**Product:** a straight length of plug-together busbar trunking: an enclosed run of power bars with side outlets and a joint to the next length.

**Who needs it:** contractors feeding machines in workshops and halls. They add and move tap-off boxes without shutting down the run.

**Volume and cost**
- 20,000 lengths a year
- Factory cost at most €220

**Size and mass**
- 1,200 mm between joint centres, with two outlets a side, 500 mm apart
- Nothing outside 175 mm high x 155 mm deep with outlets shut, even during joining
- At most 22 kg, for one fitter to lift

**Electrical** (IEC 61439-6)
- Three phases, full neutral and protective earth; 690 V, 50 Hz, 630 A at 35 °C
- 8 kV impulse; 32 kA for 1 s, 67 kA peak
- Earth conductor at least 50% of a phase's section

**Use**
- Indoors, IP55
- Hung on brackets up to 3 m apart
- Joined with hand tools, pushing under 200 N; no retightening later
- Phases cannot be swapped at a joint
- Tap-offs plug in off load while the run is live; earth makes first and breaks last
- With an outlet's cover open, a 12 mm finger reaches nothing live

**Must fit our existing range**
- Brackets: casing 146 x 113 mm over its four edge lips, which stand 5 mm proud of the sides
- Joint: four blades 75 x 6 mm at 25 mm pitch and an earth blade 75 x 3 mm above them, ending 24 mm from the joint centre and standing 33 mm out of the casing
- Joint fixing: two M6 threads a side, 50 mm apart, 80 mm from the joint centre
- Tap-offs: four jaws at 25 mm pitch, each passing an 11 x 13 mm opening; earth blade 13.5 x 3 mm

**Maker**
- Sheet-metal firm with its own assembly hall
- Press-tool money is short: no separate tools for left and right, or front and back

## Design

**What the fault current asks**

The rated current sets the warmth and the short circuit sets the strength. Two thin conductors 25 mm apart at 67 kA repel with 2e-7 x 67,000² / 0.025 = 36 kN/m. My bars lie with their 75 mm faces towards each other, which spreads the field, and the three phases don't peak together. I estimate half, 18 kN/m. That load decides how often the bars are held.

The blades are fixed at 25 mm pitch, and so are the tap-off jaws. A sandwich of insulated bars pressed together would cool well, but the bars would have to splay at both ends and at every outlet. I keep them straight and in air, at 25 mm pitch all the way, with 19 mm between faces.

Copper bars are the next question. Four aluminium bars of 75 x 6 mm weigh 5.2 kg. Copper of equal resistance weighs about 9.5 kg, which takes the length from 18.4 to nearly 23 kg, over the limit, and costs more per kilogram as well. So the bars are sawn from extruded 6101 aluminium. Aluminium makes a poor sliding contact, so the bars get copper only where something plugs in: a 42 mm blade friction-stir welded to each bar end, and silvered pads round the bar edges at each outlet.

At 630 A the full bar runs at 1.4 A/mm², and 1.6 A/mm² at its middle notches. With about 0.1 milliohm a phase when warm, the loss is 3 x 630² x 0.0001 = 120 W. About 0.65 m² of painted casing sheds that at roughly 20 K rise, so I need no vents, which suits IP55. In a one-second fault, 32,000 / 448 = 71 A/mm² heats the bars by about 90 K.

**Holding the bars, and letting them grow**

Glass-filled PBT combs close round all four bars every 118 mm, one each side of every outlet. Each takes 18 x 0.118 = 2.1 kN. Even at 36 kN/m the bars see 36 x 118² / 12 / 450 = 93 MPa, where 6101-T6 yields at about 170. The stir welds are softer, and their strength is to be tested. The slots have wide ends, so the bars can be threaded through with their pads already welded on.

Aluminium 600 mm long grows about 1 mm over 70 K. Two anchor combs key into notches at the bars' middles, and everything else lets the live bars slide. The earth bar, 84 x 3 mm to keep half a phase's section at its notches, lies under the top of the casing and has one screw to it. That screw passes through the copper earth blade, so no aluminium lies in a bolted joint.

**A casing closed by its own lips**

The brackets need four lips. Two half shells screwed along flanges would provide them, but with a row of screws and a gasket each side. Instead, the lips are the seams. Two sides of 1 mm galvanised steel have hooked edges, and a channel above and below is pressed shut over them, with sponge cord inside. Everything is roll-formed, so the section is constant and the holes stay clear of the bends. One side serves front and rear. The bottom channel runs the full 1,200 mm, so two lengths stop when their channels butt.

The run weighs 150 N/m. At 3 m the moment is 150 x 3² / 8 = 170 Nm, and the two channel floors alone carry it at under 15 MPa.

**A joint that goes in slack**

A bolt through stacked blades would be simple, but it depends on the fitter's torque and on the stack not settling. Sprung contacts need no retightening. Their trouble is the push: at 280 N a face and friction of 0.2, one blade drags about 110 N, and five drag 560 N.

So the phase and neutral contacts open. For each blade, a pair of silvered copper bridges, nine fingers an end, lies between two stainless leaf springs riveted to each other. A cam between the bridges is 8.4 mm thick one way and 10.2 mm the other, in a 9 mm gap. A quarter turn with a screwdriver lifts each bridge 0.6 mm. Only the greased earth bridges grip during entry, at an estimated 130 N. Two bridges have 292 mm² at their fingers, or 2.2 A/mm². The fingers touch 8 mm behind the end of the phase blades' bevel, which leaves ample room for expansion.

A two-part PBT carrier gives each clamp its own cell. Its feet stand where the earth blade of an upturned length would come, so phases can't be swapped. The hatch over the cams has ribs that clear the cams' paddles only when all four are shut.

A steel sleeve, 252 mm long, covers the joint. Its front and rear are the same pressing turned over, lapped and spot welded, so one tool does both. The next length's screws are captive and draw back 7.5 mm. On a flat cover they would then reach 156 mm across, over the limit, so I sink their panels. At each end the sleeve's edge sinks 1 mm into 3 mm foam on a moulded collar.

**An outlet that the earth blade unlocks**

A sprung shutter covers the four openings. Its 35 degree ramp fills the earth slot. The tap-off's earth blade slides down the ramp and pushes the shutter up to 14 mm sideways. It meets the earth pad at about 11 mm of travel, and the openings are clear only from 12 mm. On withdrawal the order reverses. The spring gives 1.4 to 4.2 N. A flap with a foam seal closes the outlet, and a window for the ramp in the casing makes the outlet fit one way only.

**Making and assembly**

At 20,000 a year, moulds and progressive dies pay for the small pieces. Mouldings get even walls and draft. Flat foam is cut on steel-rule dies. Screws, washers, clinch nuts, bonded seals and captive screws are bought.

Blades and pads are welded to the bars first. The bars are threaded through the combs, the earth bar and anchor combs are added, and the end insulators slide on. Sides and channels close round them. Collars, seals and the earth link follow, then the loaded carrier, the sleeve and its hatch, and last the outlets and label.

**Check against the brief**

- Length, outlet pitch and range interfaces: met; 1,200 and 500 mm, casing 146 x 113 mm, and blades, M6 threads and tap-off openings drawn at the brief's sizes.
- Full neutral: met; its bar is 75 x 6 mm, like a phase's.
- Envelope, 175 x 155 mm: met; 158 mm high, 127.4 mm deep, and 142.4 mm with the joint screws drawn back.
- Mass: met, 18.4 kg of 22.
- Earth section: met in the bar, 51% at its notches, and in the joint, where one bridge of the two bears on copper and gives half a phase's section there. At the nut hole in the copper blade, the joint's 75 mm of width would leave only 44%, so inside the casing that blade widens to 84 mm: (84 - 8.7) x 3 = 226 mm², or 50% of 450; met.
- Finger safety: met; the openings are 11 mm wide, with the shutter behind them. The shutter is sprung, not locked.
- Earth first and last: the order is set by geometry, but a sure contact is missed. The earth pad is rigid, so the pressure on it must come from the tap-off's blade; to be tested. The pad needs a spring of its own that grips the blade before the openings clear, anywhere in its slot, but never drags on the shutter's ramp, or the shutter could stay open; its force and fault current are to be worked out.
- Casing earth: not shown. The painted sides reach earth only through the pressed lips and the sleeve's screws, and the painted bottom channel only through its lips; bare contact there, its resistance and its fault current are to be worked out before release.
- Phase swapping: met.
- Joining force: estimated 130 N, to be tested. Hand tools suffice, but a narrow screwdriver will damage a cam's slot, so the label must call for a 1.6 x 10 mm blade. No retightening is needed by design.
- 690 V and 8 kV: the nearest metal to the bars is the tips of the outlets' base screws. Screws 9.5 mm long would leave 9 mm with the bars centred, against the 8 mm needed, and the bars' 2.4 mm of play in their slots could take all of that margin. So these screws are 6.5 mm long, which leaves 11.8 mm, and 9.5 mm with the play taken up; impulse to be tested.
- 630 A and IP55: to be tested.
- 32 kA and 67 kA: missed at the earth link; the rest is to be tested. The end insulators have little margin when hot; their bushes' strength at fault temperature is to be worked out, and the walls thickened if it falls short. The earth link has only 23 mm² of copper at its nut, so a fault to the sleeve must share its current with the sleeve's screws. The link must carry that fault alone, and meet the sleeve at more than one screw: round a single one the 1.2 mm cover has only π x 11 x 1.2 = 41 mm² of steel, which carries less than the link does now. Its section and contacts are to be worked out, and will cost copper.
- 3 m brackets: the casing is ample, at under 15 MPa in steel that breaks above 270. A joint at mid-span puts about 1.7 kN on each sleeve screw from the run's own weight, or 240 MPa of bearing in the 1.2 mm cover, and tap-off boxes add to it; to be worked out with their weight, which the buyer must give, then load tested.
- No handed press tools: met for sides and covers.
- Cost: not costed; to be priced against €220 before release. Aluminium bars and the shared cover tool serve it.

One trade-off remains: a length comes out only endwise, from a free end of a dead run.

**Earth paths to redraw**

The model below still has the rigid earth pad and the thin link with its single screw to the sleeve. Both hold up its release, as does the casing's unproven earth, since each bears on whether a touched casing or machine can be live.

design.py (build123d, millimetres) builds the pieces and their assembly, and ends with product, the parts list, where each made piece names the folder of its shop programs. Its other words: bodies: what moves as one, the first standing still; joins: how the copies of a body hold; joints: a tree, each at 0 in the pose drawn; after: joints that move first; holds_by: the pair that keeps a setting, or hand, or load; stops: copies that meet at the end of a range; followers: pushed along until they touch; springs: their two ends; order: each copy with the way it comes from, and how far; show: about six seconds of the product at work; stands: false if it is held, hung or bolted down; mounted: what a wall, door or bench holds; comes_out: pulls right out; hosted: borne by the machine named in part_of; part_of: the larger machine; limbs: a latch, tab or flap that bends as part of its piece; yearly: how many are made in a year; spec: the ratings, loads, sizes and flows of such a product; turn: leaves its place by turning; tools: tool points with their payload. Part 1 of 2:

FILE: design.py
"""Straight busbar trunking length, 630 A, 3L + N + PE, with four tap-off outlets and a jointing block."""
from functools import cache
from math import cos, radians, tan

from build123d import *


# Casing. x runs from joint centre to joint centre; heights count from the casing's middle.
LENGTH = 1200  # two outlets a side
HALF = LENGTH / 2
HEIGHT, DEPTH, SHEET = 146, 113, 1
LIP_H, LIP_OUT, LIP_R = 9.5, 5, 3
SIDE_Y, FLOOR_Z = DEPTH / 2 - LIP_OUT, HEIGHT / 2 - LIP_H
DUCT_Y, DUCT_Z = SIDE_Y - SHEET, FLOOR_Z - SHEET
TIP_X, SIDE_X, FACE_X = 24, 40, 57  # where blades, sides and fixing face begin; the bottom channels of two lengths butt
CUTAWAY_H, CUTAWAY_R = 118, 6
BOLT_X, BOLT_PITCH, BOLT_HOLE, NUT_HOLE = 80, 50, 6.6, 8.7  # M6, ISO 261
LUG_X, LUG_PITCH, LUG_SLOT = 104, 96, (13, 4.5)
BEAD_X, BEAD_SLOT, BEAD, BEAD_R, BEAD_H = 70.5, (42, 10), (40, 8), 3.9, 0.6
NUT_PLATE, NUT_PLATE_AT, NUT_PLATE_T = (28, 68), (-5, 0), 1.5
PLAY, DRAFT, DEEP_DRAFT, WALL = 0.2, 1, 0.5, 2.2

# Conductors
BAR_W, BAR_T, BAR_R, BAR_PITCH = 75, 6, 1.5, 25
BAR_ZS = [(k - 1.5) * BAR_PITCH for k in range(4)]  # L3, L2, L1, N
BEVEL, LAND = 8, 1.5
BAR_X = 66  # weld between blade and bar
EARTH_W, EARTH_T, EARTH_X, EARTH_BEVEL = 84, 3, 80, 12
EARTH_Z, BLADE_L, EARTH_BLADE_L = DUCT_Z - EARTH_T, BAR_X - TIP_X, EARTH_X - TIP_X
BLADE_SECTION = [(0, -LAND), (BEVEL, -BAR_T / 2), (BLADE_L, -BAR_T / 2), (BLADE_L, BAR_T / 2), (BEVEL, BAR_T / 2), (0, LAND)]
EARTH_BLADE_SECTION = [(0, EARTH_T - LAND), (EARTH_BEVEL, 0), (EARTH_BLADE_L, 0), (EARTH_BLADE_L, EARTH_T), (0, EARTH_T)]
NOTCH = 4  # width and depth of the keying notches
PAD_L, PAD_LAP, PAD_T, EARTH_PAD_T = 24, 15, 0.8, 2.5
COMB_PITCH, COMB_W, COMB_WEB, COMB_WALL, COMB_KEY = 118, 22, 3.6, 3, 2.2
COMB_XS = [HALF + (k - 3.5) * COMB_PITCH for k in range(8)]  # one each side of every outlet
BAR_SLOT, PAD_ROOM, PAD_ROOM_R = (BAR_W + 4.8, BAR_T + 0.5), (PAD_LAP + 5, BAR_T + 2.4), 4
ANCHOR_L, ANCHOR_FOOT, ANCHOR_TOOTH = 60, 7.5, 14
STUD_X, STUD_Y = LENGTH - 67.5, 40
LINK_W, LINK_T, BOND_Y = 20, 2, 12  # the one screw that fixes the earth bar to the casing passes through the link
PLUG_L, PLUG_FACE, LUG, CORNER_R, ROOT_R = 52.5, COMB_WEB, (11, 3), 3.5, 0.6  # end insulator behind its face
BUSH, BUSH_L, PLATE_ROOM, NUT_ROOM = (84, BAR_SLOT[1] + 2 * COMB_WALL), 18, (15, 84), (46, 16)
PLUG_FLANGE = (2 * (DUCT_Y - NUT_PLATE_T - 2 * PLAY), PLATE_ROOM[1] + CORNER_R)  # the face runs on beside the bushes

# Jointing block
BLOCK_L, COVER_T, COVER_R = 252, 1.2, 4.8
BLOCK_Y, BLOCK_Z = DEPTH / 2 + 2 + COVER_T, HEIGHT / 2 + 1 + COVER_T
LAP_FROM, LAP_TO, LAP_UNDER = 0, 26, 5  # across the top, from the middle
STIFFENER, STIFFENER_H = (42, 62), 1.2
SEAT_X, SEAT_L, SEAT_RAMP, SEAT_FROM, SEAT_IN, SEAT_DOWN = 86, 48, 3, 67, 1.7, 0.7  # corners set in to centre on the lips
SEAT_Z = BLOCK_Z - SEAT_DOWN
COVER_STUD = (LENGTH - STUD_X, -SEAT_Z, BLOCK_Y - STUD_Y)
PANEL_X, PANEL, SLOPE = 92, (51, 118), 35  # sunk panels have sloping walls
SIGHT_X, SIGHT_PITCH, SIGHT, SIGHT_R, SIGHT_STRIP = 102, 90, (12, 8), 3, (18, 104)
SIGHT_HOLE, SIGHT_HOLE_R, SIGHT_RISE, SIGHT_LIP = (9, 5), 2, 1.4, 1  # the plugs' inner lips lie clear of the casing
MID_PANEL, MID_DEPTH, MID_UP = (64, 122), 5, 3
HATCH, HATCH_R, HATCH_TOP, HATCH_SCREW_UP = (50, 112), 4, 4, 51
PHASE_PAD, GRIP, GRIPS, RELIEF = (22, 14), (3, 16), [(x, y) for x in (-18, 18) for y in (-31, 48)], 0.7
HATCHWAY, HATCH_NUT_HOLE, HATCH_RIB_X, HATCH_RIB_T, HATCH_RIB_H, HOOK = (26, 90), 5.4, 6.5, 1.4, 7.5, 3
HATCH_SEAL, HATCH_SEAL_EYE = (46, 109), (40, 103)
BONDED_T, CONICAL_T, NYLON_T = 1, 1.5, 0.8  # washers as tightened
BOLT_Y = SIDE_Y + COVER_T
RETAINER_H, RETAINER_THREAD, CAPTIVE_L, CAPTIVE_THREAD, WAIST = 5.8, 1.5, 15, 5, 4.5  # 7.5 of free travel
COLLAR, COLLAR_R, COLLAR_T, SPIGOT_L = (123, 157), 6, 3, 10
SPIGOT = [2 * (s - COVER_T - 2 * PLAY) for s in (BLOCK_Y, BLOCK_Z)]
SEAL_T, SEAL_SQUEEZE = 3, 1
COLLAR_X = BLOCK_L / 2 + SEAL_T - SEAL_SQUEEZE
STOP_W, STOP_L, STOP_SLIT = 4, 5.2, 1.2  # tabs of the lips behind each collar
STOP_X = COLLAR_X + COLLAR_T + STOP_W / 2

# Contacts. Heights count from the face of a blade.
FINGERS, FINGER_PITCH, SLIT, BRIDGE_L, BRIDGE_T, BRIDGE_GAP = 9, 8.6, 3.2, 94, 3, 1.5
BRIDGE_W = FINGERS * FINGER_PITCH - SLIT
CONTACT_X, CONTACT_R, CONTACT_SLOPE = 40, 4.5, 12
LEAF_L, LEAF_T, LEAF_RISE, LEAF_CROWN, LEAF_FOOT, LEAF_SLIT = 64, 0.8, 1.2, 9.5, 29, (14, 1.5)
LEAF_FREE = 8  # degrees of preload: 280 N on a blade's face, 31 N a finger
RIVET_X, RIVET_D, RIVET_SEAT, RIVET_HEAD = 14, 3, 6.4, (5.5, 1)
BRIDGE_SLIT = ((BRIDGE_L + SLIT) / 2 - RIVET_X, SLIT)
EARTH_GRIP, EARTH_SPACER = EARTH_T + SHEET, (76.5, 24, 6.5)  # the earth bridges grip blade and casing together
CAM, CAM_R, JOURNAL, PADDLE, PADDLE_Y, DRIVER_SLOT = (8.4, 10.2), 3.8, 8.2, (18, 10), 50.5, (12, 1.8, 4)
CAM_LIFT = (CAM[1] - BAR_T) / 2 - BRIDGE_GAP
CARRIER_L, CARRIER_WALL, CARRIER_END, CELL = 50.6, 2.4, 3, (77.4, 22.2)
CARRIER_W, MOUTH = CELL[0] + 2 * CARRIER_WALL, (BAR_W + 1, BAR_T + 1)
TONGUE_T, TONGUE_L, FIN, BARRIER_T = 1.2, 5, 2, 2  # the cell walls lap at the seam, and stand out there as fins
EAR, EAR_Y, EAR_L, BOSS_L, FOOT_Y, FIXING_X, FIXING_BOSS = (7, 7), 44, 4, 10, 30, 7, 6.5
EARS = [(s * y, z) for s in (-1, 1) for y, z in ((EAR_Y, 57), (EAR_Y - 6, -54))]

# Outlets. z counts outward from the casing's side.
OUTLET_X, OUTLET_PITCH, OUTLET_UP = 232, 500, 5
OUTLET_XS = (OUTLET_X, OUTLET_X + OUTLET_PITCH)  # from each side's own left end
FLAP, FLAP_TOP, FLAP_WALL, FLAP_OPEN = (66, 115), 12, 1.8, 181.7
FLAP_FLAT, FLAP_BEVEL = 53, 22
HINGE_X, HINGE_Z, HINGE_D, HINGE_L, HINGE_PITCH = 32, 7, 2.6, 9, 76
HINGE_YS = [OUTLET_UP + s * HINGE_PITCH / 2 for s in (-1, 1)]
HINGE_NOTCH, CLIP_R, CLIP_MOUTH, CLIP_SLIT = (7, HINGE_L), 3, HINGE_D - 2 * PLAY, 1.2
TAB, TAB_ROOT, TAB_Y, TAB_Z = (6.5, 16), (7, 22), -24, 7.8
CATCH_W, CATCH_T, CATCH_GAP, CATCH_FOOT, CATCH_BEND = 12, 1, 1.5, 0.3, 6.5
WINDOW, CUT_R, GASKET_T = (22, 107), 1, 1.5
RAMP_WINDOW, RAMP_WINDOW_AT = (20, 11), (11, 53)  # room for the shutter's ramp; it keys the outlet
BASE, BASE_R, BASE_Z, BED_Z, LEDGE_Z, RIM_Z = (64, 115), 4, 1, 3, 6.2, 8.7
SWING, SWING_Z = (10, FLAP[1] + 1), HINGE_Z - 2.5
CATCH_X, CATCH_Z, KEEP_Z = -BASE[0] / 2 - PLAY, FLAP_TOP - FLAP_WALL, 2
BARB, BARB_W, BARB_Z, CATCH_BACK = 0.8, 5, KEEP_Z - PLAY / 2, CATCH_X - CATCH_T
PIP_X, PIP_Y, PIP_W, PIP, PIP_BEND = -27.5, 42, 8, 0.5, 4.5  # the flap's upper snap
FLAP_RIB, FLAP_RIB_Y, PIP_ROOM = (1.2, 78), -3, 2.4
GASKET_EYE, GASKET_WAIST, SPACER_D = (42, WINDOW[1]), (15, 88), 5
WELL, RIM_R, FACE_T, CHIMNEY, CHIMNEY_Z = (43, 105.6), 3, 1.5, (15, 17), -9
REBATE, RIM, FACE_KEY = [s + 1.6 for s in WELL], [s + 4.4 for s in WELL], (1.6, 6)
FLAP_SEAL, FLAP_SEAL_EYE, FLAP_SEAL_T = (49, 111), (41, 103), 2.5
OPENING, EARTH_SLOT, EARTH_SLOT_Y = (11, 13), (14, 4), 55.5  # for an earth blade 13.5 x 3, square or pointed
STROKE, PORT, SHUTTER_Z = EARTH_SLOT[0], (13, 14), LEDGE_Z - 2 * PLAY  # the openings are clear from 12 of the stroke on
RAMP, RAMP_AT, RAMP_SLOPE, GUARD_T = (STROKE + 0.5, 5.2), (0.25, 53.9), 35, 2
RAMP_SLOT, RAMP_SLOT_AT = (RAMP[0] + STROKE + PLAY, 6.5), (RAMP_AT[0] + (STROKE - PLAY) / 2, 54.25)
RAMP_Z = SHUTTER_Z - STROKE / tan(radians(RAMP_SLOPE))
SPRING_D, SPRING_WIRE, SPRING_L, SPRING_FREE = 3, 0.35, 30, 37
SPRING_SEAT, SPRING_Z = -7.5, (BED_Z + LEDGE_Z) / 2
RAILS, RAIL_W, RAIL_H, SHUTTER_GAP = [(0, 0), (0, 47.5)], 1.6, 1.2, 0.8  # only the rail beside the ramp guides
SHUTTER_YS = (OUTLET_UP - WELL[1] / 2 + SHUTTER_GAP, RAMP_AT[1] + RAMP[1] / 2)
BASE_SCREWS = [(sx * 27, OUTLET_UP + sy * 50) for sx in (-1, 1) for sy in (-1, 1)]
PILOT, SCREW_HOLE = 2.3, 3.2  # tapping screw ST2.9
LABEL, LABEL_T, LABEL_R, LABEL_AT = (108, 64), 0.2, 2, (LENGTH - 200, -16)


def mirrored(points):
    return [(-u, v) for u, v in reversed(points)] + points


# Sections of folded strip: corners of the centre line, inside radii, thickness
LIP_Y, LIP_Z = (DEPTH - SHEET) / 2, (HEIGHT - SHEET) / 2
SIDE_FOLD = (mirrored([(LIP_Z - SHEET, -SHEET / 2), (LIP_Z - SHEET, LIP_OUT - 1.5 * SHEET),
                       (FLOOR_Z + 2 * SHEET, LIP_OUT - 1.5 * SHEET)]), [1] * 4, SHEET)
CHANNEL_FOLD = (mirrored([(DUCT_Y - SHEET / 2, FLOOR_Z - SHEET / 2), (DUCT_Y - SHEET / 2, LIP_Z), (LIP_Y, LIP_Z),
                          (LIP_Y, FLOOR_Z + SHEET / 2), (SIDE_Y + PLAY, FLOOR_Z + SHEET / 2)]), [1, 2, 2, 1] * 2, SHEET)
PAD_Y, PAD_Z = (BAR_W + PAD_T) / 2, (BAR_T + PAD_T) / 2
PAD_FOLD = ([(PAD_Y - PAD_LAP, -PAD_Z), (PAD_Y, -PAD_Z), (PAD_Y, PAD_Z), (PAD_Y - PAD_LAP, PAD_Z)], [BAR_R] * 2, PAD_T)
EARTH_PAD_FOLD = ([(22, -EARTH_PAD_T / 2), (43, -EARTH_PAD_T / 2), (48, 0.5)], [EARTH_PAD_T], EARTH_PAD_T)
LINK_Z = SEAT_Z - COVER_T - FLOOR_Z - LINK_T / 2
LINK_FOLD = ([(0, LINK_T / 2), (26, LINK_T / 2), (26, LINK_Z), (49, LINK_Z)], [1.8] * 2, LINK_T)
BRIDGE_Z, FINGER_RISE = BRIDGE_GAP + BRIDGE_T / 2, tan(radians(CONTACT_SLOPE))
CONTACT_Z = BRIDGE_T + CONTACT_R - (CONTACT_R + BRIDGE_T / 2) / cos(radians(CONTACT_SLOPE))
BRIDGE_FOLD = (mirrored([(CONTACT_X - (BRIDGE_Z - CONTACT_Z) / FINGER_RISE, BRIDGE_Z), (CONTACT_X, CONTACT_Z),
                         (BRIDGE_L / 2, CONTACT_Z + (BRIDGE_L / 2 - CONTACT_X) * FINGER_RISE)]), [CONTACT_R] * 4, BRIDGE_T)
LEAF_Z = BRIDGE_GAP + BRIDGE_T + LEAF_T / 2
LEAF_FOLD = (mirrored([(LEAF_CROWN, LEAF_Z + LEAF_RISE), (LEAF_FOOT, LEAF_Z), (LEAF_L / 2, LEAF_Z)]), [6] * 4, LEAF_T)
# The seam seal at its free size, from the corner between a side's outer face and the lip's return
SEAM_SEAL = [(-0.6, -0.6), (4, -0.6), (4, 1.3), (3.6, 1.7), (3.6, 6.3), (2.8, 7.1), (0.2, 7.1), (-0.6, 6.3)]


def folded(fold, length):
    """Adds a folded strip along x, centred on x = 0."""
    points, radii, t = fold
    with BuildSketch(Plane.YZ) as section:
        with BuildLine():
            FilletPolyline(points, radius=[r + t / 2 for r in radii])
        trace(line_width=t)
    extrude(section.sketch, length / 2, both=True)


def boss(places, size, z0, z1, r=0, taper=0, mode=Mode.ADD):
    """Adds a block at each place, of that size at z0 and narrowing toward z1."""
    with BuildPart() as block:
        with BuildSketch(Plane.XY.offset(z0)) as plan:
            Rectangle(*size)
            if r:
                fillet(plan.vertices(), r)
        extrude(amount=z1 - z0)
        if taper:
            draft(block.faces().sort_by(Axis.Z)[1:-1], Plane.XY.offset(z0), taper if z1 > z0 else -taper)
    with Locations(places):
        add(block.part, mode=mode)


def pocket(places, size, z0, z1, r=0, taper=0):
    boss(places, size, z0, z1, r, taper, Mode.SUBTRACT)


def embossed(places, top, r, height, z, t):
    """Raises a rib along y, with walls at 45 degrees, from the face at z of a sheet t thick."""
    foot = (top[1] + 2 * height, top[0] + 2 * height)
    boss(places, foot, z, z + height, r + height, 45)
    pocket(places, foot, z - t, z - t + height, r + height, 45)


def turned(*outline):
    with BuildPart() as part:
        with BuildSketch(Plane.XZ):
            Polygon(*outline, align=None)
        revolve()
    return part.part


def pair(x, y=0):
    return [(-x, y), (x, y)]


def four(x, pitch):
    return pair(x, -pitch / 2) + pair(x, pitch / 2)


PHASES = [(0, z) for z in BAR_ZS]
CELLS = PHASES + [(0, BAR_ZS[-1] + BAR_PITCH)]
MIDDLE = [(0, OUTLET_UP)]
PLATE_NUTS = [(0, s * BOLT_PITCH / 2) for s in (-1, 1)]
BETWEEN = [(0, z + BAR_PITCH / 2) for z in BAR_ZS]
SLIT_XS = [(k - FINGERS / 2) * FINGER_PITCH for k in range(1, FINGERS)]
RIVETS = four(SLIT_XS[1], 2 * RIVET_X)


def outlet_cuts(places):
    """Places of one outlet, repeated at each outlet of a side."""
    return [(x - HALF + u, v) for x in OUTLET_XS for u, v in places]


def make_side():
    with BuildPart() as sheet:
        folded(SIDE_FOLD, LENGTH - 2 * SIDE_X)
        with BuildSketch():
            with Locations(pair(HALF)):
                RectangleRounded(2 * FACE_X, CUTAWAY_H, CUTAWAY_R)
            with Locations(four(HALF - BOLT_X, BOLT_PITCH)):
                Circle(NUT_HOLE / 2)
            with Locations(four(HALF - LUG_X, LUG_PITCH)):
                SlotOverall(*LUG_SLOT)
            with Locations(pair(HALF - BEAD_X)):
                SlotOverall(*BEAD_SLOT, rotation=90)
            with Locations(outlet_cuts(MIDDLE)):
                RectangleRounded(*WINDOW, CUT_R)
            with Locations(outlet_cuts([RAMP_WINDOW_AT])):
                RectangleRounded(*RAMP_WINDOW, CUT_R)
            with Locations(outlet_cuts(BASE_SCREWS)):
                Circle(PILOT / 2)
        extrude(amount=2 * SHEET, both=True, mode=Mode.SUBTRACT)
    return sheet.part


def make_nut_plate():
    """Carries two M6 nuts behind a fixing face; its bead locates it in the side's slot."""
    with BuildPart() as plate:
        boss([NUT_PLATE_AT], NUT_PLATE, -NUT_PLATE_T, 0, NUT_PLATE_T)
        embossed([(BEAD_X - BOLT_X, 0)], BEAD, BEAD_R, BEAD_H, 0, NUT_PLATE_T)
        with Locations(PLATE_NUTS):
            Hole(NUT_HOLE / 2)
    return plate.part


def bottom_section(fold):
    with BuildPart() as channel:
        folded(fold, LENGTH)
        with Locations((HALF - FIXING_X, 0, FLOOR_Z)):  # for the carrier's screw
            Hole(SCREW_HOLE / 2)
    return channel.part


def top_section(fold):
    with BuildPart() as channel:
        folded(fold, LENGTH - 2 * SIDE_X)
        boss([(0, 0)], (LENGTH - 2 * TIP_X, BAR_W), DUCT_Z, FLOOR_Z)  # tongues that back the earth blades
        with Locations((STUD_X - HALF, BOND_Y, FLOOR_Z)):
            Hole(BOLT_HOLE / 2)
    return channel.part


def seamed(section):
    """Behind each collar the seamer leaves a tab of each lip unturned, as the collar's stop."""
    root = FLOOR_Z + 2 * SHEET
    with BuildPart() as channel:
        add(section)
        pocket(four(HALF - STOP_X, DEPTH), (STOP_W + 2 * STOP_SLIT, 2 * LIP_OUT), FLOOR_Z, root)
        boss(four(HALF - STOP_X, 2 * LIP_Y), (STOP_W, SHEET), root, root - STOP_L)
    return channel.part


def make_bottom_channel():
    return seamed(bottom_section(CHANNEL_FOLD))


def make_top_channel():
    return seamed(top_section(CHANNEL_FOLD))


def make_seam_seal():
    """Sponge cord that fills the hollow of a lip from end to end and is squeezed as the lip is pressed shut."""
    with BuildPart() as cord:
        with BuildSketch(Plane.YZ):
            Polygon(*SEAM_SEAL, align=None)
        extrude(amount=HALF - SIDE_X, both=True)
    return cord.part


def notches(width, xs):
    with BuildSketch() as cuts:
        with Locations([(x - HALF, s * width / 2) for x in xs for s in (-1, 1)]):
            SlotOverall(2 * NOTCH, NOTCH, rotation=90)
    extrude(cuts.sketch, BAR_T, both=True, mode=Mode.SUBTRACT)


def make_live_bar():
    with BuildPart() as bar:
        with BuildSketch(Plane.YZ):
            RectangleRounded(BAR_W, BAR_T, BAR_R)
        extrude(amount=HALF - BAR_X, both=True)
        notches(BAR_W, [HALF])
    return bar.part


def make_earth_bar():
    with BuildPart() as bar:
        Box(LENGTH - 2 * EARTH_X, EARTH_W, EARTH_T)
        notches(EARTH_W, [HALF, *COMB_XS])
    return bar.part


def blade(section):
    with BuildPart() as tip:
        with BuildSketch():
            Polygon(*section, align=None)
        extrude(amount=BAR_W / 2, both=True)
    return tip.part


def make_blade():
    return blade(BLADE_SECTION)


def make_earth_blade():
    """Long enough to carry the bonding nut, so that no aluminium lies in a bolted joint.
    Inside the casing it is as wide as the earth bar, to keep half a phase's section beside the nut."""
    with BuildPart() as tip:
        add(blade(EARTH_BLADE_SECTION))
        boss([((FACE_X + EARTH_X) / 2 - TIP_X, EARTH_T / 2)], (EARTH_X - FACE_X, EARTH_T), -EARTH_W / 2, EARTH_W / 2)
        with Locations(Plane((LENGTH - STUD_X - TIP_X, EARTH_T, BOND_Y), z_dir=(0, 1, 0))):
            Hole(NUT_HOLE / 2)
    return tip.part


def make_contact_pad():
    with BuildPart() as pad:
        folded(PAD_FOLD, PAD_L)
    return pad.part


def make_earth_pad():
    with BuildPart() as pad:
        folded(EARTH_PAD_FOLD, PAD_L)
    return pad.part


def make_earth_link():
    with BuildPart() as link:
        folded(LINK_FOLD, LINK_W)
        with Locations((0, STUD_Y)):
            Hole(NUT_HOLE / 2)
        with Locations((0, BOND_Y)):
            Hole(BOLT_HOLE / 2)
    return link.part


def make_comb():
    """A closed ladder round all four bars, keyed in the earth bar; the wide ends of its slots pass the contact pads."""
    size, centre = (2 * DUCT_Y - PLAY, EARTH_Z + DUCT_Z - 2 * PLAY), [(0, -EARTH_T / 2)]
    with BuildPart() as support:
        boss(centre, size, 0, COMB_W / 2, COMB_WALL + 1.5, DRAFT)
        pocket(centre, [s - 2 * COMB_WALL for s in size], COMB_WEB / 2, COMB_W / 2, 1.5, -DRAFT)
        for wall, taper, mode in ((COMB_WALL, DRAFT, Mode.ADD), (0, -DEEP_DRAFT, Mode.SUBTRACT)):
            with BuildPart(mode=Mode.PRIVATE) as slot:
                with BuildSketch() as outline:
                    Rectangle(BAR_W - PAD_LAP, BAR_SLOT[1] + 2 * wall)
                    with Locations(pair((BAR_W - PAD_LAP) / 2 - PLAY)):
                        RectangleRounded(*[s + 2 * wall for s in PAD_ROOM], PAD_ROOM_R + wall)
                    fillet(outline.vertices().group_by(lambda v: abs(v.X))[0], 2)
                extrude(amount=COMB_W / 2)
                draft(slot.faces().sort_by(Axis.Z)[1:-1], Plane.XY, taper)
            with Locations(PHASES):
                add(slot.part, mode=mode)
        fillet(support.edges().group_by(Axis.Z)[1], ROOT_R)
        boss(pair(EARTH_W / 2, EARTH_Z), (2 * COMB_KEY, 2 * COMB_KEY), 0, COMB_WEB / 2, taper=DRAFT)
        mirror(about=Plane.XY)
    return support.part


def make_anchor_comb():
    """Stands between the channels, its back on a side; its rib keys into the earth bar and a tooth into each live bar."""
    height = 2 * (DUCT_Z - PLAY)
    with BuildPart() as anchor:
        boss([(0, 0)], (ANCHOR_L, height), 0, ANCHOR_FOOT, CORNER_R, DRAFT)
        pocket([(0, 0)], (ANCHOR_L - 2 * WALL, height - 2 * WALL), WALL, ANCHOR_FOOT, CORNER_R - WALL, -DRAFT)
        boss([(0, 0)], (COMB_WEB, height - 1), 0, DUCT_Y - EARTH_W / 2 + COMB_KEY, taper=DEEP_DRAFT)
        boss(PHASES, (COMB_WEB, ANCHOR_TOOTH), 0, DUCT_Y - BAR_W / 2 + COMB_KEY, taper=DEEP_DRAFT)
    return anchor.part


def make_end_insulator():
    """A cup, rim on z = 0. The blades pass through round-ended bushes in its floor, which bears their fault force as a comb does."""
    top, bottom, y = EARTH_Z - PLAY, PLAY - DUCT_Z, DUCT_Y - PLAY / 2
    with BuildPart() as plug:
        with BuildSketch() as outline:
            Polygon((-y, bottom), (y, bottom), (y, top), (-y, top), align=None)
            with Locations(pair(DUCT_Y)):
                Rectangle(*PLATE_ROOM, mode=Mode.SUBTRACT)  # room for the nut plates
            with Locations((0, EARTH_Z)):
                Rectangle(*NUT_ROOM, mode=Mode.SUBTRACT)  # room for the earth bar's nut
            fillet(outline.vertices(), CORNER_R)
        extrude(amount=PLUG_L, taper=DEEP_DRAFT)
        with BuildSketch():
            add(outline.sketch)
            offset(amount=-WALL)
        extrude(amount=PLUG_L - PLUG_FACE, taper=DEEP_DRAFT, mode=Mode.SUBTRACT)
        uprights = pair((BUSH[0] - WALL) / 2, (top + bottom) / 2)  # tie the bushes' ends to the top and bottom walls
        for places, size in ((PHASES, BUSH), (uprights, (WALL, top - bottom - WALL))):
            boss(places, size, PLUG_L - PLUG_FACE, PLUG_L - BUSH_L, taper=DEEP_DRAFT)
        fillet(plug.edges().filter_by_position(Axis.Z, PLUG_L - PLUG_FACE - PLAY, PLUG_L - PLUG_FACE + PLAY), ROOT_R)
        boss([(0, 0)], PLUG_FLANGE, PLUG_L - PLUG_FACE, PLUG_L, taper=DRAFT)
        with BuildSketch(Plane.XY.offset(PLUG_L)):
            with Locations(PHASES):
                SlotOverall(*BAR_SLOT)
        extrude(amount=-BUSH_L, taper=-DEEP_DRAFT, mode=Mode.SUBTRACT)
        boss(four(DUCT_Y, LUG_PITCH), (2 * SHEET, LUG[1]), 0, LUG[0], taper=DEEP_DRAFT)
    return plug.part


def make_collar():
    """A band that hugs the casing, with a spigot of four walls that enters the covers' mouth."""
    gap = 0.25  # filled with sealant
    trough, recess, cheek = 2 * (DUCT_Y - SHEET - gap), 2 * (FLOOR_Z - gap), (SPIGOT[0] - DEPTH) / 2 - gap
    with BuildPart() as collar:
        with BuildSketch():
            RectangleRounded(*COLLAR, COLLAR_R)
            with BuildSketch(mode=Mode.SUBTRACT) as casing:
                Rectangle(DEPTH + 2 * gap, HEIGHT + 2 * gap)
                with GridLocations(0, HEIGHT + 2 * gap, 1, 2):
                    Rectangle(trough, 2 * (LIP_H + gap) - PLAY, mode=Mode.SUBTRACT)  # tongues locate on the channels' floors
                with Locations(pair(DEPTH / 2 + gap)):
                    Rectangle(2 * LIP_OUT, recess, mode=Mode.SUBTRACT)
                corners = casing.vertices().group_by(lambda v: abs(v.Y))
                fillet(corners[-1], LIP_R + gap)
                fillet(casing.vertices().group_by(lambda v: abs(v.Y))[1], 1)
        extrude(amount=-COLLAR_T)
        boss([(0, s * (SPIGOT[1] - WALL) / 2) for s in (-1, 1)], (trough, WALL), 0, SPIGOT_L, taper=DEEP_DRAFT)
        boss(pair((SPIGOT[0] - cheek) / 2), (cheek, HEIGHT - 2 * LIP_R), 0, SPIGOT_L, taper=DEEP_DRAFT)
        boss([(0, s * (FLOOR_Z + gap + 4)) for s in (-1, 1)], (WALL, 8), 0, SPIGOT_L, taper=DEEP_DRAFT)
    return collar.part


def make_joint_seal():
    """Foam on the collar's face; the covers' end edges sink a third into it, laps and all."""
    with BuildPart() as seal:
        with BuildSketch():
            RectangleRounded(*COLLAR, COLLAR_R)
            RectangleRounded(*SPIGOT, LIP_R, mode=Mode.SUBTRACT)
        extrude(amount=SEAL_T)
    return seal.part


@cache
def cover_form(inset):
    """All that lies behind the cover's outer face (inset 0) or inner face (inset COVER_T); z runs inward."""
    top, back, shift = BLOCK_Z - inset, BLOCK_Y + LAP_TO, inset * tan(radians(22.5))

    def section(x, seated):
        with BuildSketch(Plane.YZ.offset(x)) as u:
            y, z = top - seated * SEAT_DOWN, inset + seated * SEAT_IN
            Polygon((-y, z), (y, z), (y, back), (-y, back), align=None)
            fillet(u.vertices().group_by(Axis.Y)[0], COVER_R - inset)
        return u.sketch.face()

    def panel(places, size, r, start, floor, round_by):
        way = 1 if floor > start else -1
        grow = way * inset * tan(radians(45 - SLOPE / 2))
        boss(places, [s + 2 * grow for s in size], start + inset, floor + inset, r + grow, SLOPE,
             Mode.SUBTRACT if way > 0 else Mode.ADD)
        for level, more in ((min(start, floor), COVER_T - inset), (max(start, floor), inset)):
            rims = form.edges().filter_by_position(Axis.Z, level + inset - 0.001, level + inset + 0.001)
            fillet([e for e in rims for at in places if all(abs(c - p) < s / 2 + 0.7 for c, p, s in zip(e.center(), at, size))],
                   round_by + more)

    with BuildPart() as form:
        near, far = SEAT_X - SEAT_L / 2, SEAT_X + SEAT_L / 2
        stations = mirrored([(near - SEAT_RAMP, 0), (near, 1), (far, 1), (far + SEAT_RAMP, 0), (BLOCK_L / 2, 0)])
        loft([section(*station) for station in stations], ruled=True)
        boss(pair(SEAT_X), (SEAT_L + 20, 2 * (SEAT_FROM + SEAT_IN - shift)), inset + SEAT_IN, inset, taper=45)
        low, rise = top - SEAT_DOWN, SEAT_DOWN + COVER_T
        with BuildPart(mode=Mode.PRIVATE) as lap:  # joggled over the other cover, with two stiffening pads
            boss([(0, -LAP_TO)], (BLOCK_L + 10, 2 * (LAP_TO - LAP_FROM - shift)), 0, rise, taper=45)
            boss(pair(SEAT_X), [s - 2 * shift for s in STIFFENER], 0, STIFFENER_H, 5 - shift, 45)
            Box(BLOCK_L, STIFFENER[1], 2 * rise, mode=Mode.INTERSECT)
        add(Pos(0, low, BLOCK_Y) * Rot(-90, 0, 0) * lap.part)
        with BuildPart(mode=Mode.PRIVATE) as land:  # level through the seats, for the other cover's lap
            boss([(0, 0)], (BLOCK_L - 10, 2 * (LAP_TO - shift)), 0, SEAT_DOWN, taper=45)
        add(Pos(0, -low, BLOCK_Y) * Rot(90, 0, 0) * land.part)
        split(bisect_by=Plane.XY.offset(back), keep=Keep.BOTTOM)
        for s, level in ((1, BLOCK_Y - BOLT_Y), (-1, BLOCK_Y - BOLT_Y - PLAY)):  # the next length enters with play
            panel([(s * PANEL_X, 0)], PANEL, 8, 0, level, 1.2)
            panel([(s * SIGHT_X, 0)], SIGHT_STRIP, 2.5, level, level - SIGHT_RISE, 0.2)
        panel([(0, MID_UP)], MID_PANEL, 8, 0, MID_DEPTH, 1.2)
    return form.part


@cache
def pressing():
    with BuildPart() as cover:
        add(cover_form(0))
        add(cover_form(COVER_T), mode=Mode.SUBTRACT)
        pocket([(0, -BLOCK_Z)], (BLOCK_L, 10), BLOCK_Y - LAP_UNDER, BLOCK_Y + LAP_TO)
        pocket(four(SIGHT_X, SIGHT_PITCH), SIGHT_HOLE, 0, BLOCK_Y, SIGHT_HOLE_R)
        for x, y in four(BOLT_X, BOLT_PITCH):
            with Locations((x, y)):
                Hole((BOLT_HOLE if x > 0 else NUT_HOLE) / 2)
    return cover.part


def make_front_cover():
    with BuildPart() as cover:
        add(pressing())
        pocket([(0, 0)], HATCHWAY, 0, BLOCK_Y, SIGHT_R)
        with Locations((0, HATCH_SCREW_UP)):
            Hole(HATCH_NUT_HOLE / 2)
    return cover.part


def make_rear_cover():
    """The same pressing turned over, with a hole for the earth screw."""
    with BuildPart() as cover:
        add(pressing())
        with Locations(Plane(COVER_STUD, z_dir=(0, -1, 0))):
            Hole(BOLT_HOLE / 2, 2 * COVER_T)
    return cover.part


def make_slot_plug():
    """A blind grommet, tight in its hole and on both faces of the sheet."""
    with BuildPart() as plug:
        boss([(0, 0)], [s + 2 * PLAY for s in SIGHT_HOLE], 0, COVER_T / 2, SIGHT_HOLE_R + PLAY)
        boss([(0, 0)], SIGHT, COVER_T / 2 - PLAY, COVER_T / 2 - PLAY + SIGHT_LIP, SIGHT_R, 15)
        mirror(about=Plane.XY)
    return plug.part


def make_hatch():
    """Its skirt stands on the cover, z = 0. Two ribs hook under the hatchway's sill and straddle the cams' paddles:
    the hatch seats only when all four clamps are shut, and then keeps them so."""
    back, sill, centre = HATCH_TOP - WALL, -HATCHWAY[1] / 2, [(0, MID_UP)]
    with BuildPart() as hatch:
        boss(pair(HATCH_RIB_X), (HATCH_RIB_T, HATCH[1]), back, -HATCH_RIB_H, taper=DEEP_DRAFT)
        with BuildSketch(Plane.YZ):
            Polygon((sill - HOOK, back), (sill - HOOK, 0), (sill + PLAY, 0), (sill + PLAY, PLAY - COVER_T), (sill - HOOK, -COVER_T - HOOK),
                    (sill, -HATCH_RIB_H), (-sill - HATCH_RIB_H - 1, -HATCH_RIB_H), (back - sill - 1, back), align=None)
        extrude(amount=HATCH[0], both=True, mode=Mode.INTERSECT)
        with BuildPart() as tray:
            boss(centre, HATCH, 0, HATCH_TOP, HATCH_R, DRAFT)
            fillet(tray.edges().group_by(Axis.Z)[-1], 1.2)
            pocket(centre, [s + 2 * PLAY for s in HATCH_SEAL], 0, back, RIM_R, DRAFT)
        boss(PHASES, PHASE_PAD, HATCH_TOP, HATCH_TOP + RELIEF, 2.5, SLOPE)
        boss(GRIPS, GRIP, HATCH_TOP, HATCH_TOP + RELIEF, 1, SLOPE)
        with Locations((0, HATCH_SCREW_UP, back / 2)):
            Cylinder(3.5, back)
            Hole(4.3 / 2)
    return hatch.part


def make_hatch_seal():
    with BuildPart() as seal:
        boss([(0, MID_UP)], HATCH_SEAL, 0, FLAP_SEAL_T, RIM_R)
        pocket([(0, MID_UP)], HATCH_SEAL_EYE, 0, FLAP_SEAL_T, CUT_R)
    return seal.part


def carrier_hollow(cap):
    """Four cells, an open one for the earth bridges, the cams' bearings and, in the cap, rebates for the tongues."""
    with BuildPart() as hollow:
        boss(CELLS, CELL, 0, CARRIER_L - CARRIER_END, CUT_R, DEEP_DRAFT)
        fillet(hollow.edges().group_by(Axis.Z)[-1], CUT_R / 2)
        boss(CELLS, MOUTH, 0, CARRIER_L - CARRIER_END)
        with Locations(PHASES):
            Cylinder(JOURNAL / 2 + 0.3, CARRIER_W + 2, rotation=(0, 90, 0))
        if cap:
            boss([(0, z + (CELL[1] + TONGUE_T) / 2) for z in BAR_ZS], (CARRIER_W + 2, TONGUE_T + 2 * PLAY), 0, TONGUE_L + PLAY, taper=DRAFT)
    return hollow.part


def carrier_half(cap):
    """The seam lies on z = 0."""
    top, bottom = DUCT_Z - PLAY, BAR_ZS[0] - CELL[1] / 2 - CARRIER_WALL
    foot = DUCT_Z + bottom + 1  # the feet stand on the bottom channel and bar an upturned earth blade
    foot_z = foot / 2 - DUCT_Z + cap * PLAY
    with BuildPart() as carrier:
        boss([(0, (top + bottom) / 2)], (CARRIER_W, top - bottom), 0, CARRIER_L, 1.5, DEEP_DRAFT)
        add(carrier_hollow(cap), mode=Mode.SUBTRACT)
        pocket(CELLS, MOUTH, CARRIER_L - CARRIER_END, CARRIER_L, taper=-20)  # flared mouths
        boss(BETWEEN, (CELL[0], BARRIER_T), CARRIER_L, FACE_X - PLAY, taper=DRAFT)  # they butt on the end insulator
        fillet(carrier.edges(Select.LAST).group_by(Axis.Z)[0], ROOT_R)
        boss(pair(FOOT_Y, foot_z), (CARRIER_WALL, foot), 0, CARRIER_L, taper=DEEP_DRAFT)
        fillet(carrier.edges(Select.NEW).filter_by(lambda e: e.length > foot), ROOT_R)
        boss(EARS, EAR, 0, EAR_L if cap else BOSS_L, 0, DRAFT)
        with Locations(EARS):
            Hole((SCREW_HOLE if cap else PILOT) / 2)
        if not cap:
            for end in (-TONGUE_L, TONGUE_L):
                boss([(0, z + (CELL[1] + TONGUE_T) / 2) for z in BAR_ZS], (CARRIER_W + 2 * FIN, TONGUE_T), 0, end, taper=DRAFT)
            boss([(0, foot_z)], (FIXING_BOSS, foot), FIXING_X - FIXING_BOSS / 2, FIXING_X + FIXING_BOSS / 2, taper=DEEP_DRAFT)
            with Locations(Plane((0, -DUCT_Z, FIXING_X), z_dir=(0, -1, 0))):
                Hole(PILOT / 2, BOSS_L)
    return carrier.part


def make_carrier():
    return carrier_half(False)


def make_carrier_cap():
    return carrier_half(True)


def slits(size, length):
    """Parts both ends of a strip into fingers."""
    with BuildSketch() as cuts:
        with Locations([(x, s * length / 2) for x in SLIT_XS for s in (-1, 1)]):
            SlotOverall(2 * size[0], size[1], rotation=90)
    extrude(cuts.sketch, 2 * RIVET_SEAT, both=True, mode=Mode.SUBTRACT)


def make_bridge():
    """Nine fingers at each end, cranked down to the blade and flared; the rivets pass through the roots of four slits."""
    with BuildPart() as bridge:
        folded(BRIDGE_FOLD, BRIDGE_W)
        slits(BRIDGE_SLIT, BRIDGE_L)
    return bridge.part


def make_leaf_spring():
    """Has a foot on each finger. Four rivets tie two leaves together, so no plastic bears their force."""
    with BuildPart() as leaf:
        folded(LEAF_FOLD, BRIDGE_W)
        slits(LEAF_SLIT, LEAF_L)
        with Locations(RIVETS):
            Hole(SLIT / 2)
    return leaf.part


def rivet_for(blade_t):  # as set
    seat, r, k = blade_t / 2 + RIVET_SEAT, RIVET_HEAD[0] / 2, RIVET_HEAD[1]
    return turned(*[(x, z) for z, x in mirrored([(seat, RIVET_D / 2), (seat, r), (seat + k, r), (seat + k, 0)])])


def make_rivet():
    return rivet_for(BAR_T)


def make_earth_rivet():
    return rivet_for(EARTH_GRIP)


def make_clamp_cam():
    """Lies slack between two bridges; a quarter turn with a screwdriver lifts both off the blades."""
    neck = CARRIER_W / 2 + PLAY
    with BuildPart() as cam:
        boss([((neck + PADDLE_Y) / 2, 0)], (PADDLE_Y - neck, PADDLE[0]), 0, PADDLE[1] / 2, CUT_R, DRAFT)
        mirror(about=Plane.XY)
        with BuildSketch(Plane.YZ.offset(PADDLE_Y)):  # closed at both ends, for a 1.6 x 10 screwdriver, ISO 2380
            SlotOverall(*DRIVER_SLOT[:2])
        extrude(amount=-DRIVER_SLOT[2], taper=DRAFT, mode=Mode.SUBTRACT)
        fillet(cam.edges(Select.LAST).group_by(Axis.X)[0], ROOT_R)
        Cylinder(JOURNAL / 2, 2 * neck + 1, rotation=(0, 90, 0))
        with BuildSketch(Plane.YZ):
            RectangleRounded(*CAM, CAM_R)
        extrude(amount=CELL[0] / 2 - PLAY, both=True)
    return cam.part


def make_earth_spacer():
    """Lies between the rivets and the carrier's walls, and keeps the earth bridges apart for the next length's blade."""
    with BuildPart() as spacer:
        Box(*EARTH_SPACER)
    return spacer.part


def hinge_seat():
    """The room in the hinge hooks: a round seat, a mouth that opens sideways, and a slit that lets the hook spring."""
    r = (HINGE_D + PLAY) / 2
    with BuildPart() as seat:
        with BuildSketch(Plane.XZ.shift_origin((HINGE_X, 0, HINGE_Z)).offset(-OUTLET_UP)):
            Circle(r)
            Polygon((0, -CLIP_MOUTH / 2), (CLIP_R, -CLIP_MOUTH / 2), (CLIP_R, CLIP_R), (r, CLIP_MOUTH / 2), (0, CLIP_MOUTH / 2), align=None)
            with Locations((-r, 0)):
                Rectangle(CLIP_SLIT, HINGE_Z - BED_Z, align=(Align.MIN, Align.MAX))
        extrude(amount=BASE[1], both=True)
    return seat.part


def pip_outline(far):
    """From the pip's two slopes to x = far: the upper one leads the flap's leg in, the lower one holds it."""
    root = PIP_X - PLAY
    with BuildSketch(Plane.XZ.offset(-PIP_Y)) as outline:
        Polygon((root, BED_Z), (PIP_X + PIP, KEEP_Z), (root, KEEP_Z - PIP - PLAY), (root, BASE_Z), (far, BASE_Z), (far, BED_Z), align=None)
    return outline.sketch


def make_outlet_base():
    with BuildPart() as base:
        boss([(HINGE_X, y) for y in HINGE_YS], (2 * CLIP_R, HINGE_L - 2 * PLAY), BASE_Z, HINGE_Z + CLIP_R, taper=DEEP_DRAFT)
        fillet(base.edges().filter_by(Axis.Y).group_by(Axis.Z)[-1], CLIP_R - PLAY)
        add(hinge_seat(), mode=Mode.SUBTRACT)
        boss(MIDDLE, BASE, BASE_Z, BED_Z, BASE_R)
        boss(MIDDLE, RIM, BED_Z, RIM_Z, RIM_R, DRAFT)
        pocket(MIDDLE, WELL, BED_Z, RIM_Z, 0.5, -DRAFT)
        pocket(MIDDLE, REBATE, LEDGE_Z, RIM_Z, 1.5)
        boss([(REBATE[0] / 2, TAB_Y)], FACE_KEY, LEDGE_Z, LEDGE_Z + FACE_T)  # the face plate fits one way only
        pocket([(SPRING_SEAT + SPRING_L - 1, BAR_PITCH)], (2, SPRING_D + PLAY), BED_Z, LEDGE_Z, taper=-DEEP_DRAFT)  # cradle
        boss(RAILS, (WELL[0] + 1, RAIL_W), BED_Z, BED_Z + RAIL_H)
        boss(PHASES, CHIMNEY, BASE_Z, CHIMNEY_Z, RIM_R, DRAFT)  # they screen the tap-off's jaws from the casing
        pocket(PHASES, OPENING, BED_Z, CHIMNEY_Z, 1, -DRAFT)
        pocket([RAMP_SLOT_AT], RAMP_SLOT, BASE_Z, BED_Z)
        left, low = (c - s / 2 for c, s in zip(RAMP_SLOT_AT, RAMP_SLOT))  # two guards bar the way from the ramp to the bars
        boss([(left - GUARD_T / 2, RAMP_AT[1] - GUARD_T / 2)], (GUARD_T, RAMP[1] + GUARD_T), BASE_Z, RAMP_Z, taper=DEEP_DRAFT)
        boss([(RAMP_SLOT_AT[0] - GUARD_T, low - GUARD_T / 2)], (RAMP_SLOT[0], GUARD_T), BASE_Z, CHIMNEY_Z, taper=DEEP_DRAFT)
        pocket([(-BASE[0] / 2, TAB_Y)], (3, BARB_W + 2), BASE_Z, KEEP_Z)  # keep for the flap's catch
        extrude(pip_outline(PIP_X + PIP_ROOM), (PIP_W + 1) / 2, both=True, mode=Mode.SUBTRACT)  # and for its upper snap
        with BuildSketch():  # spacers take the screws' force and set the gasket's squeeze
            with Locations(BASE_SCREWS):
                Circle(SPACER_D / 2)
        extrude(amount=BASE_Z)
        with Locations(BASE_SCREWS):
            Hole(SCREW_HOLE / 2)
    return base.part


def make_outlet_gasket():
    with BuildPart() as gasket:
        boss(MIDDLE, BASE, 0, GASKET_T, BASE_R)
        pocket(MIDDLE, GASKET_EYE, 0, GASKET_T)
        pocket(pair(BASE[0] / 2, OUTLET_UP), GASKET_WAIST, 0, GASKET_T)
        with Locations(BASE_SCREWS):
            Hole(SPACER_D / 2)
    return gasket.part


def ramp_plane(below=0):
    return Plane((STROKE / 2, 0, SHUTTER_Z), z_dir=(-1, 0, tan(radians(RAMP_SLOPE)))).offset(-below)


def ramp_room():
    """The way of a tap-off's earth blade through the shutter."""
    with BuildPart() as room:
        boss([(0, EARTH_SLOT_Y + 2)], (WELL[0] + 2, EARTH_SLOT[1] + 4.6), LEDGE_Z, RAMP_Z, taper=DEEP_DRAFT)
        split(bisect_by=ramp_plane())
    return room.part


def make_shutter():
    """A ramp fills the earth slot and reaches into the duct: the tap-off's earth blade slides down it for the whole stroke."""
    with BuildPart() as shutter:
        boss([RAMP_AT], RAMP, BED_Z, RAMP_Z, taper=DEEP_DRAFT)
        split(bisect_by=ramp_plane(WALL))
        boss([(-STROKE / 2, sum(SHUTTER_YS) / 2)], (WELL[0] - STROKE, SHUTTER_YS[1] - SHUTTER_YS[0]), BED_Z, SHUTTER_Z)
        add(ramp_room(), mode=Mode.SUBTRACT)
        pocket([(-PORT[0], y) for y in BAR_ZS], PORT, BED_Z, SHUTTER_Z, 1)
        pocket([(SPRING_SEAT + SPRING_L / 2, BAR_PITCH)], (SPRING_L, SPRING_D + 2 * PLAY), BED_Z, SHUTTER_Z)
        for rail, play in zip(RAILS, (2 * SHUTTER_GAP, PLAY)):
            pocket([rail], (WELL[0], RAIL_W + play), BED_Z, BED_Z + RAIL_H + PLAY)
        with BuildSketch(Plane.YZ.offset(SPRING_SEAT)):  # tang for the spring
            with Locations((BAR_PITCH, SPRING_Z)):
                Circle(1)
        extrude(amount=5)
    return shutter.part


def make_shutter_spring():
    with BuildPart() as spring:
        with BuildSketch():
            Circle(SPRING_D / 2)
            Circle(SPRING_D / 2 - SPRING_WIRE, mode=Mode.SUBTRACT)
        extrude(amount=SPRING_L)
    return spring.part


def make_face_plate():
    with BuildPart() as plate:
        boss(MIDDLE, [s - PLAY for s in REBATE], LEDGE_Z, LEDGE_Z + FACE_T, 1.5)
        pocket(PHASES, OPENING, LEDGE_Z, RIM_Z, 1)
        pocket([(0, EARTH_SLOT_Y)], EARTH_SLOT, LEDGE_Z, RIM_Z, 0.5)
        pocket([(REBATE[0] / 2, TAB_Y)], [s + PLAY for s in FACE_KEY], LEDGE_Z, RIM_Z)
    return plate.part


def flap_form(inset):
    """The flap's outside (inset 0) or hollow (inset FLAP_WALL), bevelled along both upright edges."""
    x, top = FLAP[0] / 2 - inset, FLAP_TOP - inset
    bevel = (x - FLAP_FLAT / 2) * tan(radians(FLAP_BEVEL))
    with BuildPart() as form:
        boss(MIDDLE, (2 * x, FLAP[1] - 2 * inset), BED_Z, top, 5 - inset, DRAFT)
        with BuildSketch(Plane.XZ) as section:
            Polygon(*mirrored([(FLAP_FLAT / 2, top), (x, top - bevel), (x, BED_Z)])[::-1], align=None)
            fillet(section.vertices().group_by(Axis.Y)[-1], 4 - inset)
        extrude(amount=FLAP[1], both=True, mode=Mode.INTERSECT)
        if not inset:
            fillet(form.edges().filter_by(lambda e: e.bounding_box().min.Z > HINGE_Z), 1.2)
    return form.part


def make_flap():
    with BuildPart() as flap:
        add(flap_form(0))
        for z in (FLAP_TOP, BED_Z):  # root of the catch
            boss([(CATCH_BACK + TAB_ROOT[0] / 2, TAB_Y)], TAB_ROOT, CATCH_Z, z, taper=DRAFT)
        add(flap_form(FLAP_WALL), mode=Mode.SUBTRACT)
        boss([(HINGE_X - 1, y) for y in HINGE_YS], (2, HINGE_L + 4), HINGE_Z + 2, HINGE_Z)  # cheeks for the pivot bars
        pocket([(HINGE_X, OUTLET_UP)], SWING, BED_Z, SWING_Z)  # room to swing
        pocket([(HINGE_X, y) for y in HINGE_YS], HINGE_NOTCH, HINGE_Z, FLAP_TOP, taper=-DRAFT)
        pocket([(HINGE_X, y) for y in HINGE_YS], HINGE_NOTCH, HINGE_Z, BED_Z, taper=-DRAFT)
        with Locations([(HINGE_X, y, HINGE_Z) for y in HINGE_YS]):
            Cylinder(HINGE_D / 2, HINGE_L + 4, rotation=(90, 0, 0))
        pocket([(CATCH_X, TAB_Y)], (4, TAB[1] + 2), CATCH_Z, BED_Z, taper=-DRAFT)  # frees the catch from the skirt
        pocket([(CATCH_X + 0.75, TAB_Y)], (1.5, BARB_W + 1), CATCH_Z, FLAP_TOP)  # window over the barb
        # The catch is a U with the finger tab on its outer leg: lifting the tab bends the barb out of its keep.
        loop = CATCH_T + CATCH_GAP + FLAP_WALL
        boss([(CATCH_X - loop / 2, TAB_Y)], (loop, CATCH_W), CATCH_Z, CATCH_FOOT, taper=DEEP_DRAFT)
        pocket([(CATCH_BACK - TAB[0] / 2, TAB_Y)], TAB, TAB_Z, CATCH_Z)
        pocket([(CATCH_BACK - CATCH_GAP / 2, TAB_Y)], (CATCH_GAP, TAB[1]), TAB_Z, CATCH_FOOT + FLAP_WALL, taper=DEEP_DRAFT)
        boss([(CATCH_BACK - CATCH_GAP - TAB[0] / 2, TAB_Y)], TAB, TAB_Z, TAB_Z + FLAP_WALL, 2, DRAFT)
        with BuildSketch(Plane.XZ.offset(-TAB_Y)):
            Polygon((CATCH_X - PLAY, CATCH_FOOT), (CATCH_X + BARB, BARB_Z - PLAY), (CATCH_X + BARB, BARB_Z),
                    (CATCH_X - PLAY, BARB_Z), align=None)
        extrude(amount=BARB_W / 2, both=True)
        # A rib stiffens the free edge; above it a grooved leg snaps over the base's pip and lets go at a pull.
        boss([(PIP_X + FLAP_RIB[0] / 2, FLAP_RIB_Y)], FLAP_RIB, CATCH_Z + 1, BED_Z + PLAY, taper=DEEP_DRAFT)
        boss([(PIP_X + FLAP_RIB[0] / 2, PIP_Y)], (FLAP_RIB[0], PIP_W), CATCH_FOOT, CATCH_Z + 1, taper=-DEEP_DRAFT)
        extrude(pip_outline(PIP_X - 1), PIP_W, both=True, mode=Mode.SUBTRACT)
    return flap.part


def make_flap_seal():
    with BuildPart() as seal:
        boss(MIDDLE, FLAP_SEAL, 0, FLAP_SEAL_T, RIM_R)
        pocket(MIDDLE, FLAP_SEAL_EYE, 0, FLAP_SEAL_T, CUT_R)
    return seal.part


def make_label():
    with BuildPart() as label:
        boss([(0, 0)], LABEL, 0, LABEL_T, LABEL_R)
    return label.part


def make_bolt(length, waist=()):  # M6, head to ISO 4017
    with BuildPart() as bolt:
        with BuildSketch(Plane.XZ):
            Polygon((0, -length), (2.4, -length), (3, 0.6 - length), *waist, (3, 0), (5.8, 0), (5.8, 3.4), (5, 4), (0, 4), align=None)
        revolve()
        with BuildSketch():
            RegularPolygon(5, 6, major_radius=False)
        extrude(amount=length, both=True, mode=Mode.INTERSECT)
    return bolt.part


def make_joint_screw():
    end = CAPTIVE_THREAD - CAPTIVE_L
    return make_bolt(CAPTIVE_L, [(3, end), (WAIST / 2, end), (WAIST / 2, -BONDED_T - 0.5), (3, PLAY - BONDED_T)])


def make_clinch_nut(thread=6, shank=NUT_HOLE, body=11, height=4):
    return turned((thread / 2, -0.9), (shank / 2, -0.9), (shank / 2, 0), (body / 2, 0), (body / 2, height), (thread / 2, height))


def make_retainer():
    """Its bore takes the thread of a joint screw that is drawn back, a short thread keeps the screw, and a rim centres the seal."""
    neck, rim = RETAINER_H - RETAINER_THREAD, RETAINER_H + BONDED_T / 2
    return turned((BOLT_HOLE / 2, -0.9), (NUT_HOLE / 2, -0.9), (NUT_HOLE / 2, 0), (6.25, 0), (6.25, rim), (5.6, rim),
                  (5.6, RETAINER_H), (3, RETAINER_H), (3, neck), (BOLT_HOLE / 2, neck))

def make_hatch_screw():  # ISO 7380 M4x8
    with BuildPart() as screw:
        add(turned((0, -8), (1.55, -8), (2, -7.5), (2, 0), (3.8, 0), (3.8, 0.3), (3.45, 0.9), (2.6, 1.7), (1.55, 2.2), (0, 2.2)))
        with BuildSketch(Plane.XY.offset(2.2)):
            RegularPolygon(1.25, 6, major_radius=False)
        extrude(amount=-1.4, mode=Mode.SUBTRACT)
    return screw.part


def washer(bore, outside, t):
    return turned((bore / 2, 0), (outside / 2, 0), (outside / 2, t), (bore / 2, t))


def make_bonded_seal_lip():  # at its free size
    return turned(*[(r, BONDED_T / 2 + z) for z, r in mirrored([(0.2, 3.35), (0.65, 3.55), (0.65, 3.75), (0.5, 8.25 / 2)])])


def make_tapping_screw(length):  # ISO 7049 ST2.9
    with BuildPart() as screw:
        add(turned((0, -length), (0.3, -length), (1.45, 2.3 - length), (1.45, 0), (2.75, 0), (2.75, 1.4), (1.8, 2.4), (0, 2.4)))
        for size in ((3, 0.7), (0.7, 3)):
            pocket([(0, 0)], size, 1.2, 2.4)
    return screw.part


# Places
AXIS_Z = COLLAR[1] / 2
AXIS = Pos(0, 0, AXIS_Z)
CENTRE, JOINT = AXIS * Pos(HALF, 0), AXIS * Pos(LENGTH, 0)
TURNS = [Rot(0, 0, 0), Rot(0, 0, 180)]
OVER, ALONG, FRONT = Rot(180, 0, 0), Plane.YZ.location, Plane.XZ.location
ENDS = [AXIS, JOINT * TURNS[1]]  # x runs inward from each joint centre
OUTWARD = TURNS[1] * ALONG
STATIONS = [end * Pos(x, 0) for end in ENDS for x in OUTLET_XS]
OUTLETS = [station * FRONT * Pos(0, 0, SIDE_Y) for station in STATIONS]
BOLTS = [JOINT * turn * FRONT * Pos(x, s * BOLT_PITCH / 2, y)
         for x, y in ((-BOLT_X, BOLT_Y), (BOLT_X, BOLT_Y + PLAY + RETAINER_H)) for turn in (TURNS[0], OVER) for s in (-1, 1)]
PLATES = [CENTRE * turn * FRONT * spin * Pos(BOLT_X - HALF, 0, DUCT_Y) for turn in TURNS for spin in TURNS]
NUTS = [plate * Pos(*at, -NUT_PLATE_T) for plate in PLATES for at in PLATE_NUTS]
BOND, STUD = AXIS * Pos(STUD_X, BOND_Y), AXIS * Pos(STUD_X, STUD_Y, SEAT_Z)
NUTS += [BOND * Pos(0, 0, EARTH_Z), STUD * Pos(0, 0, -COVER_T - LINK_T)]
SEALED = BOLTS + [STUD]  # screws that the weather reaches
HEADS = [place * Pos(0, 0, BONDED_T) for place in SEALED]
CLAMPS = [JOINT * Pos(0, 0, z) * Rot(0, 0, 90) for z in (*BAR_ZS, EARTH_Z + EARTH_GRIP / 2)]
BRIDGES = [clamp * turn * Pos(0, 0, t / 2) for clamp, t in zip(CLAMPS, [BAR_T] * 4 + [EARTH_GRIP]) for turn in (OVER, TURNS[0])]
COVERS = [JOINT * turn * Pos(0, -BLOCK_Y) * TURNS[1] * FRONT for turn in (TURNS[0], OVER)]
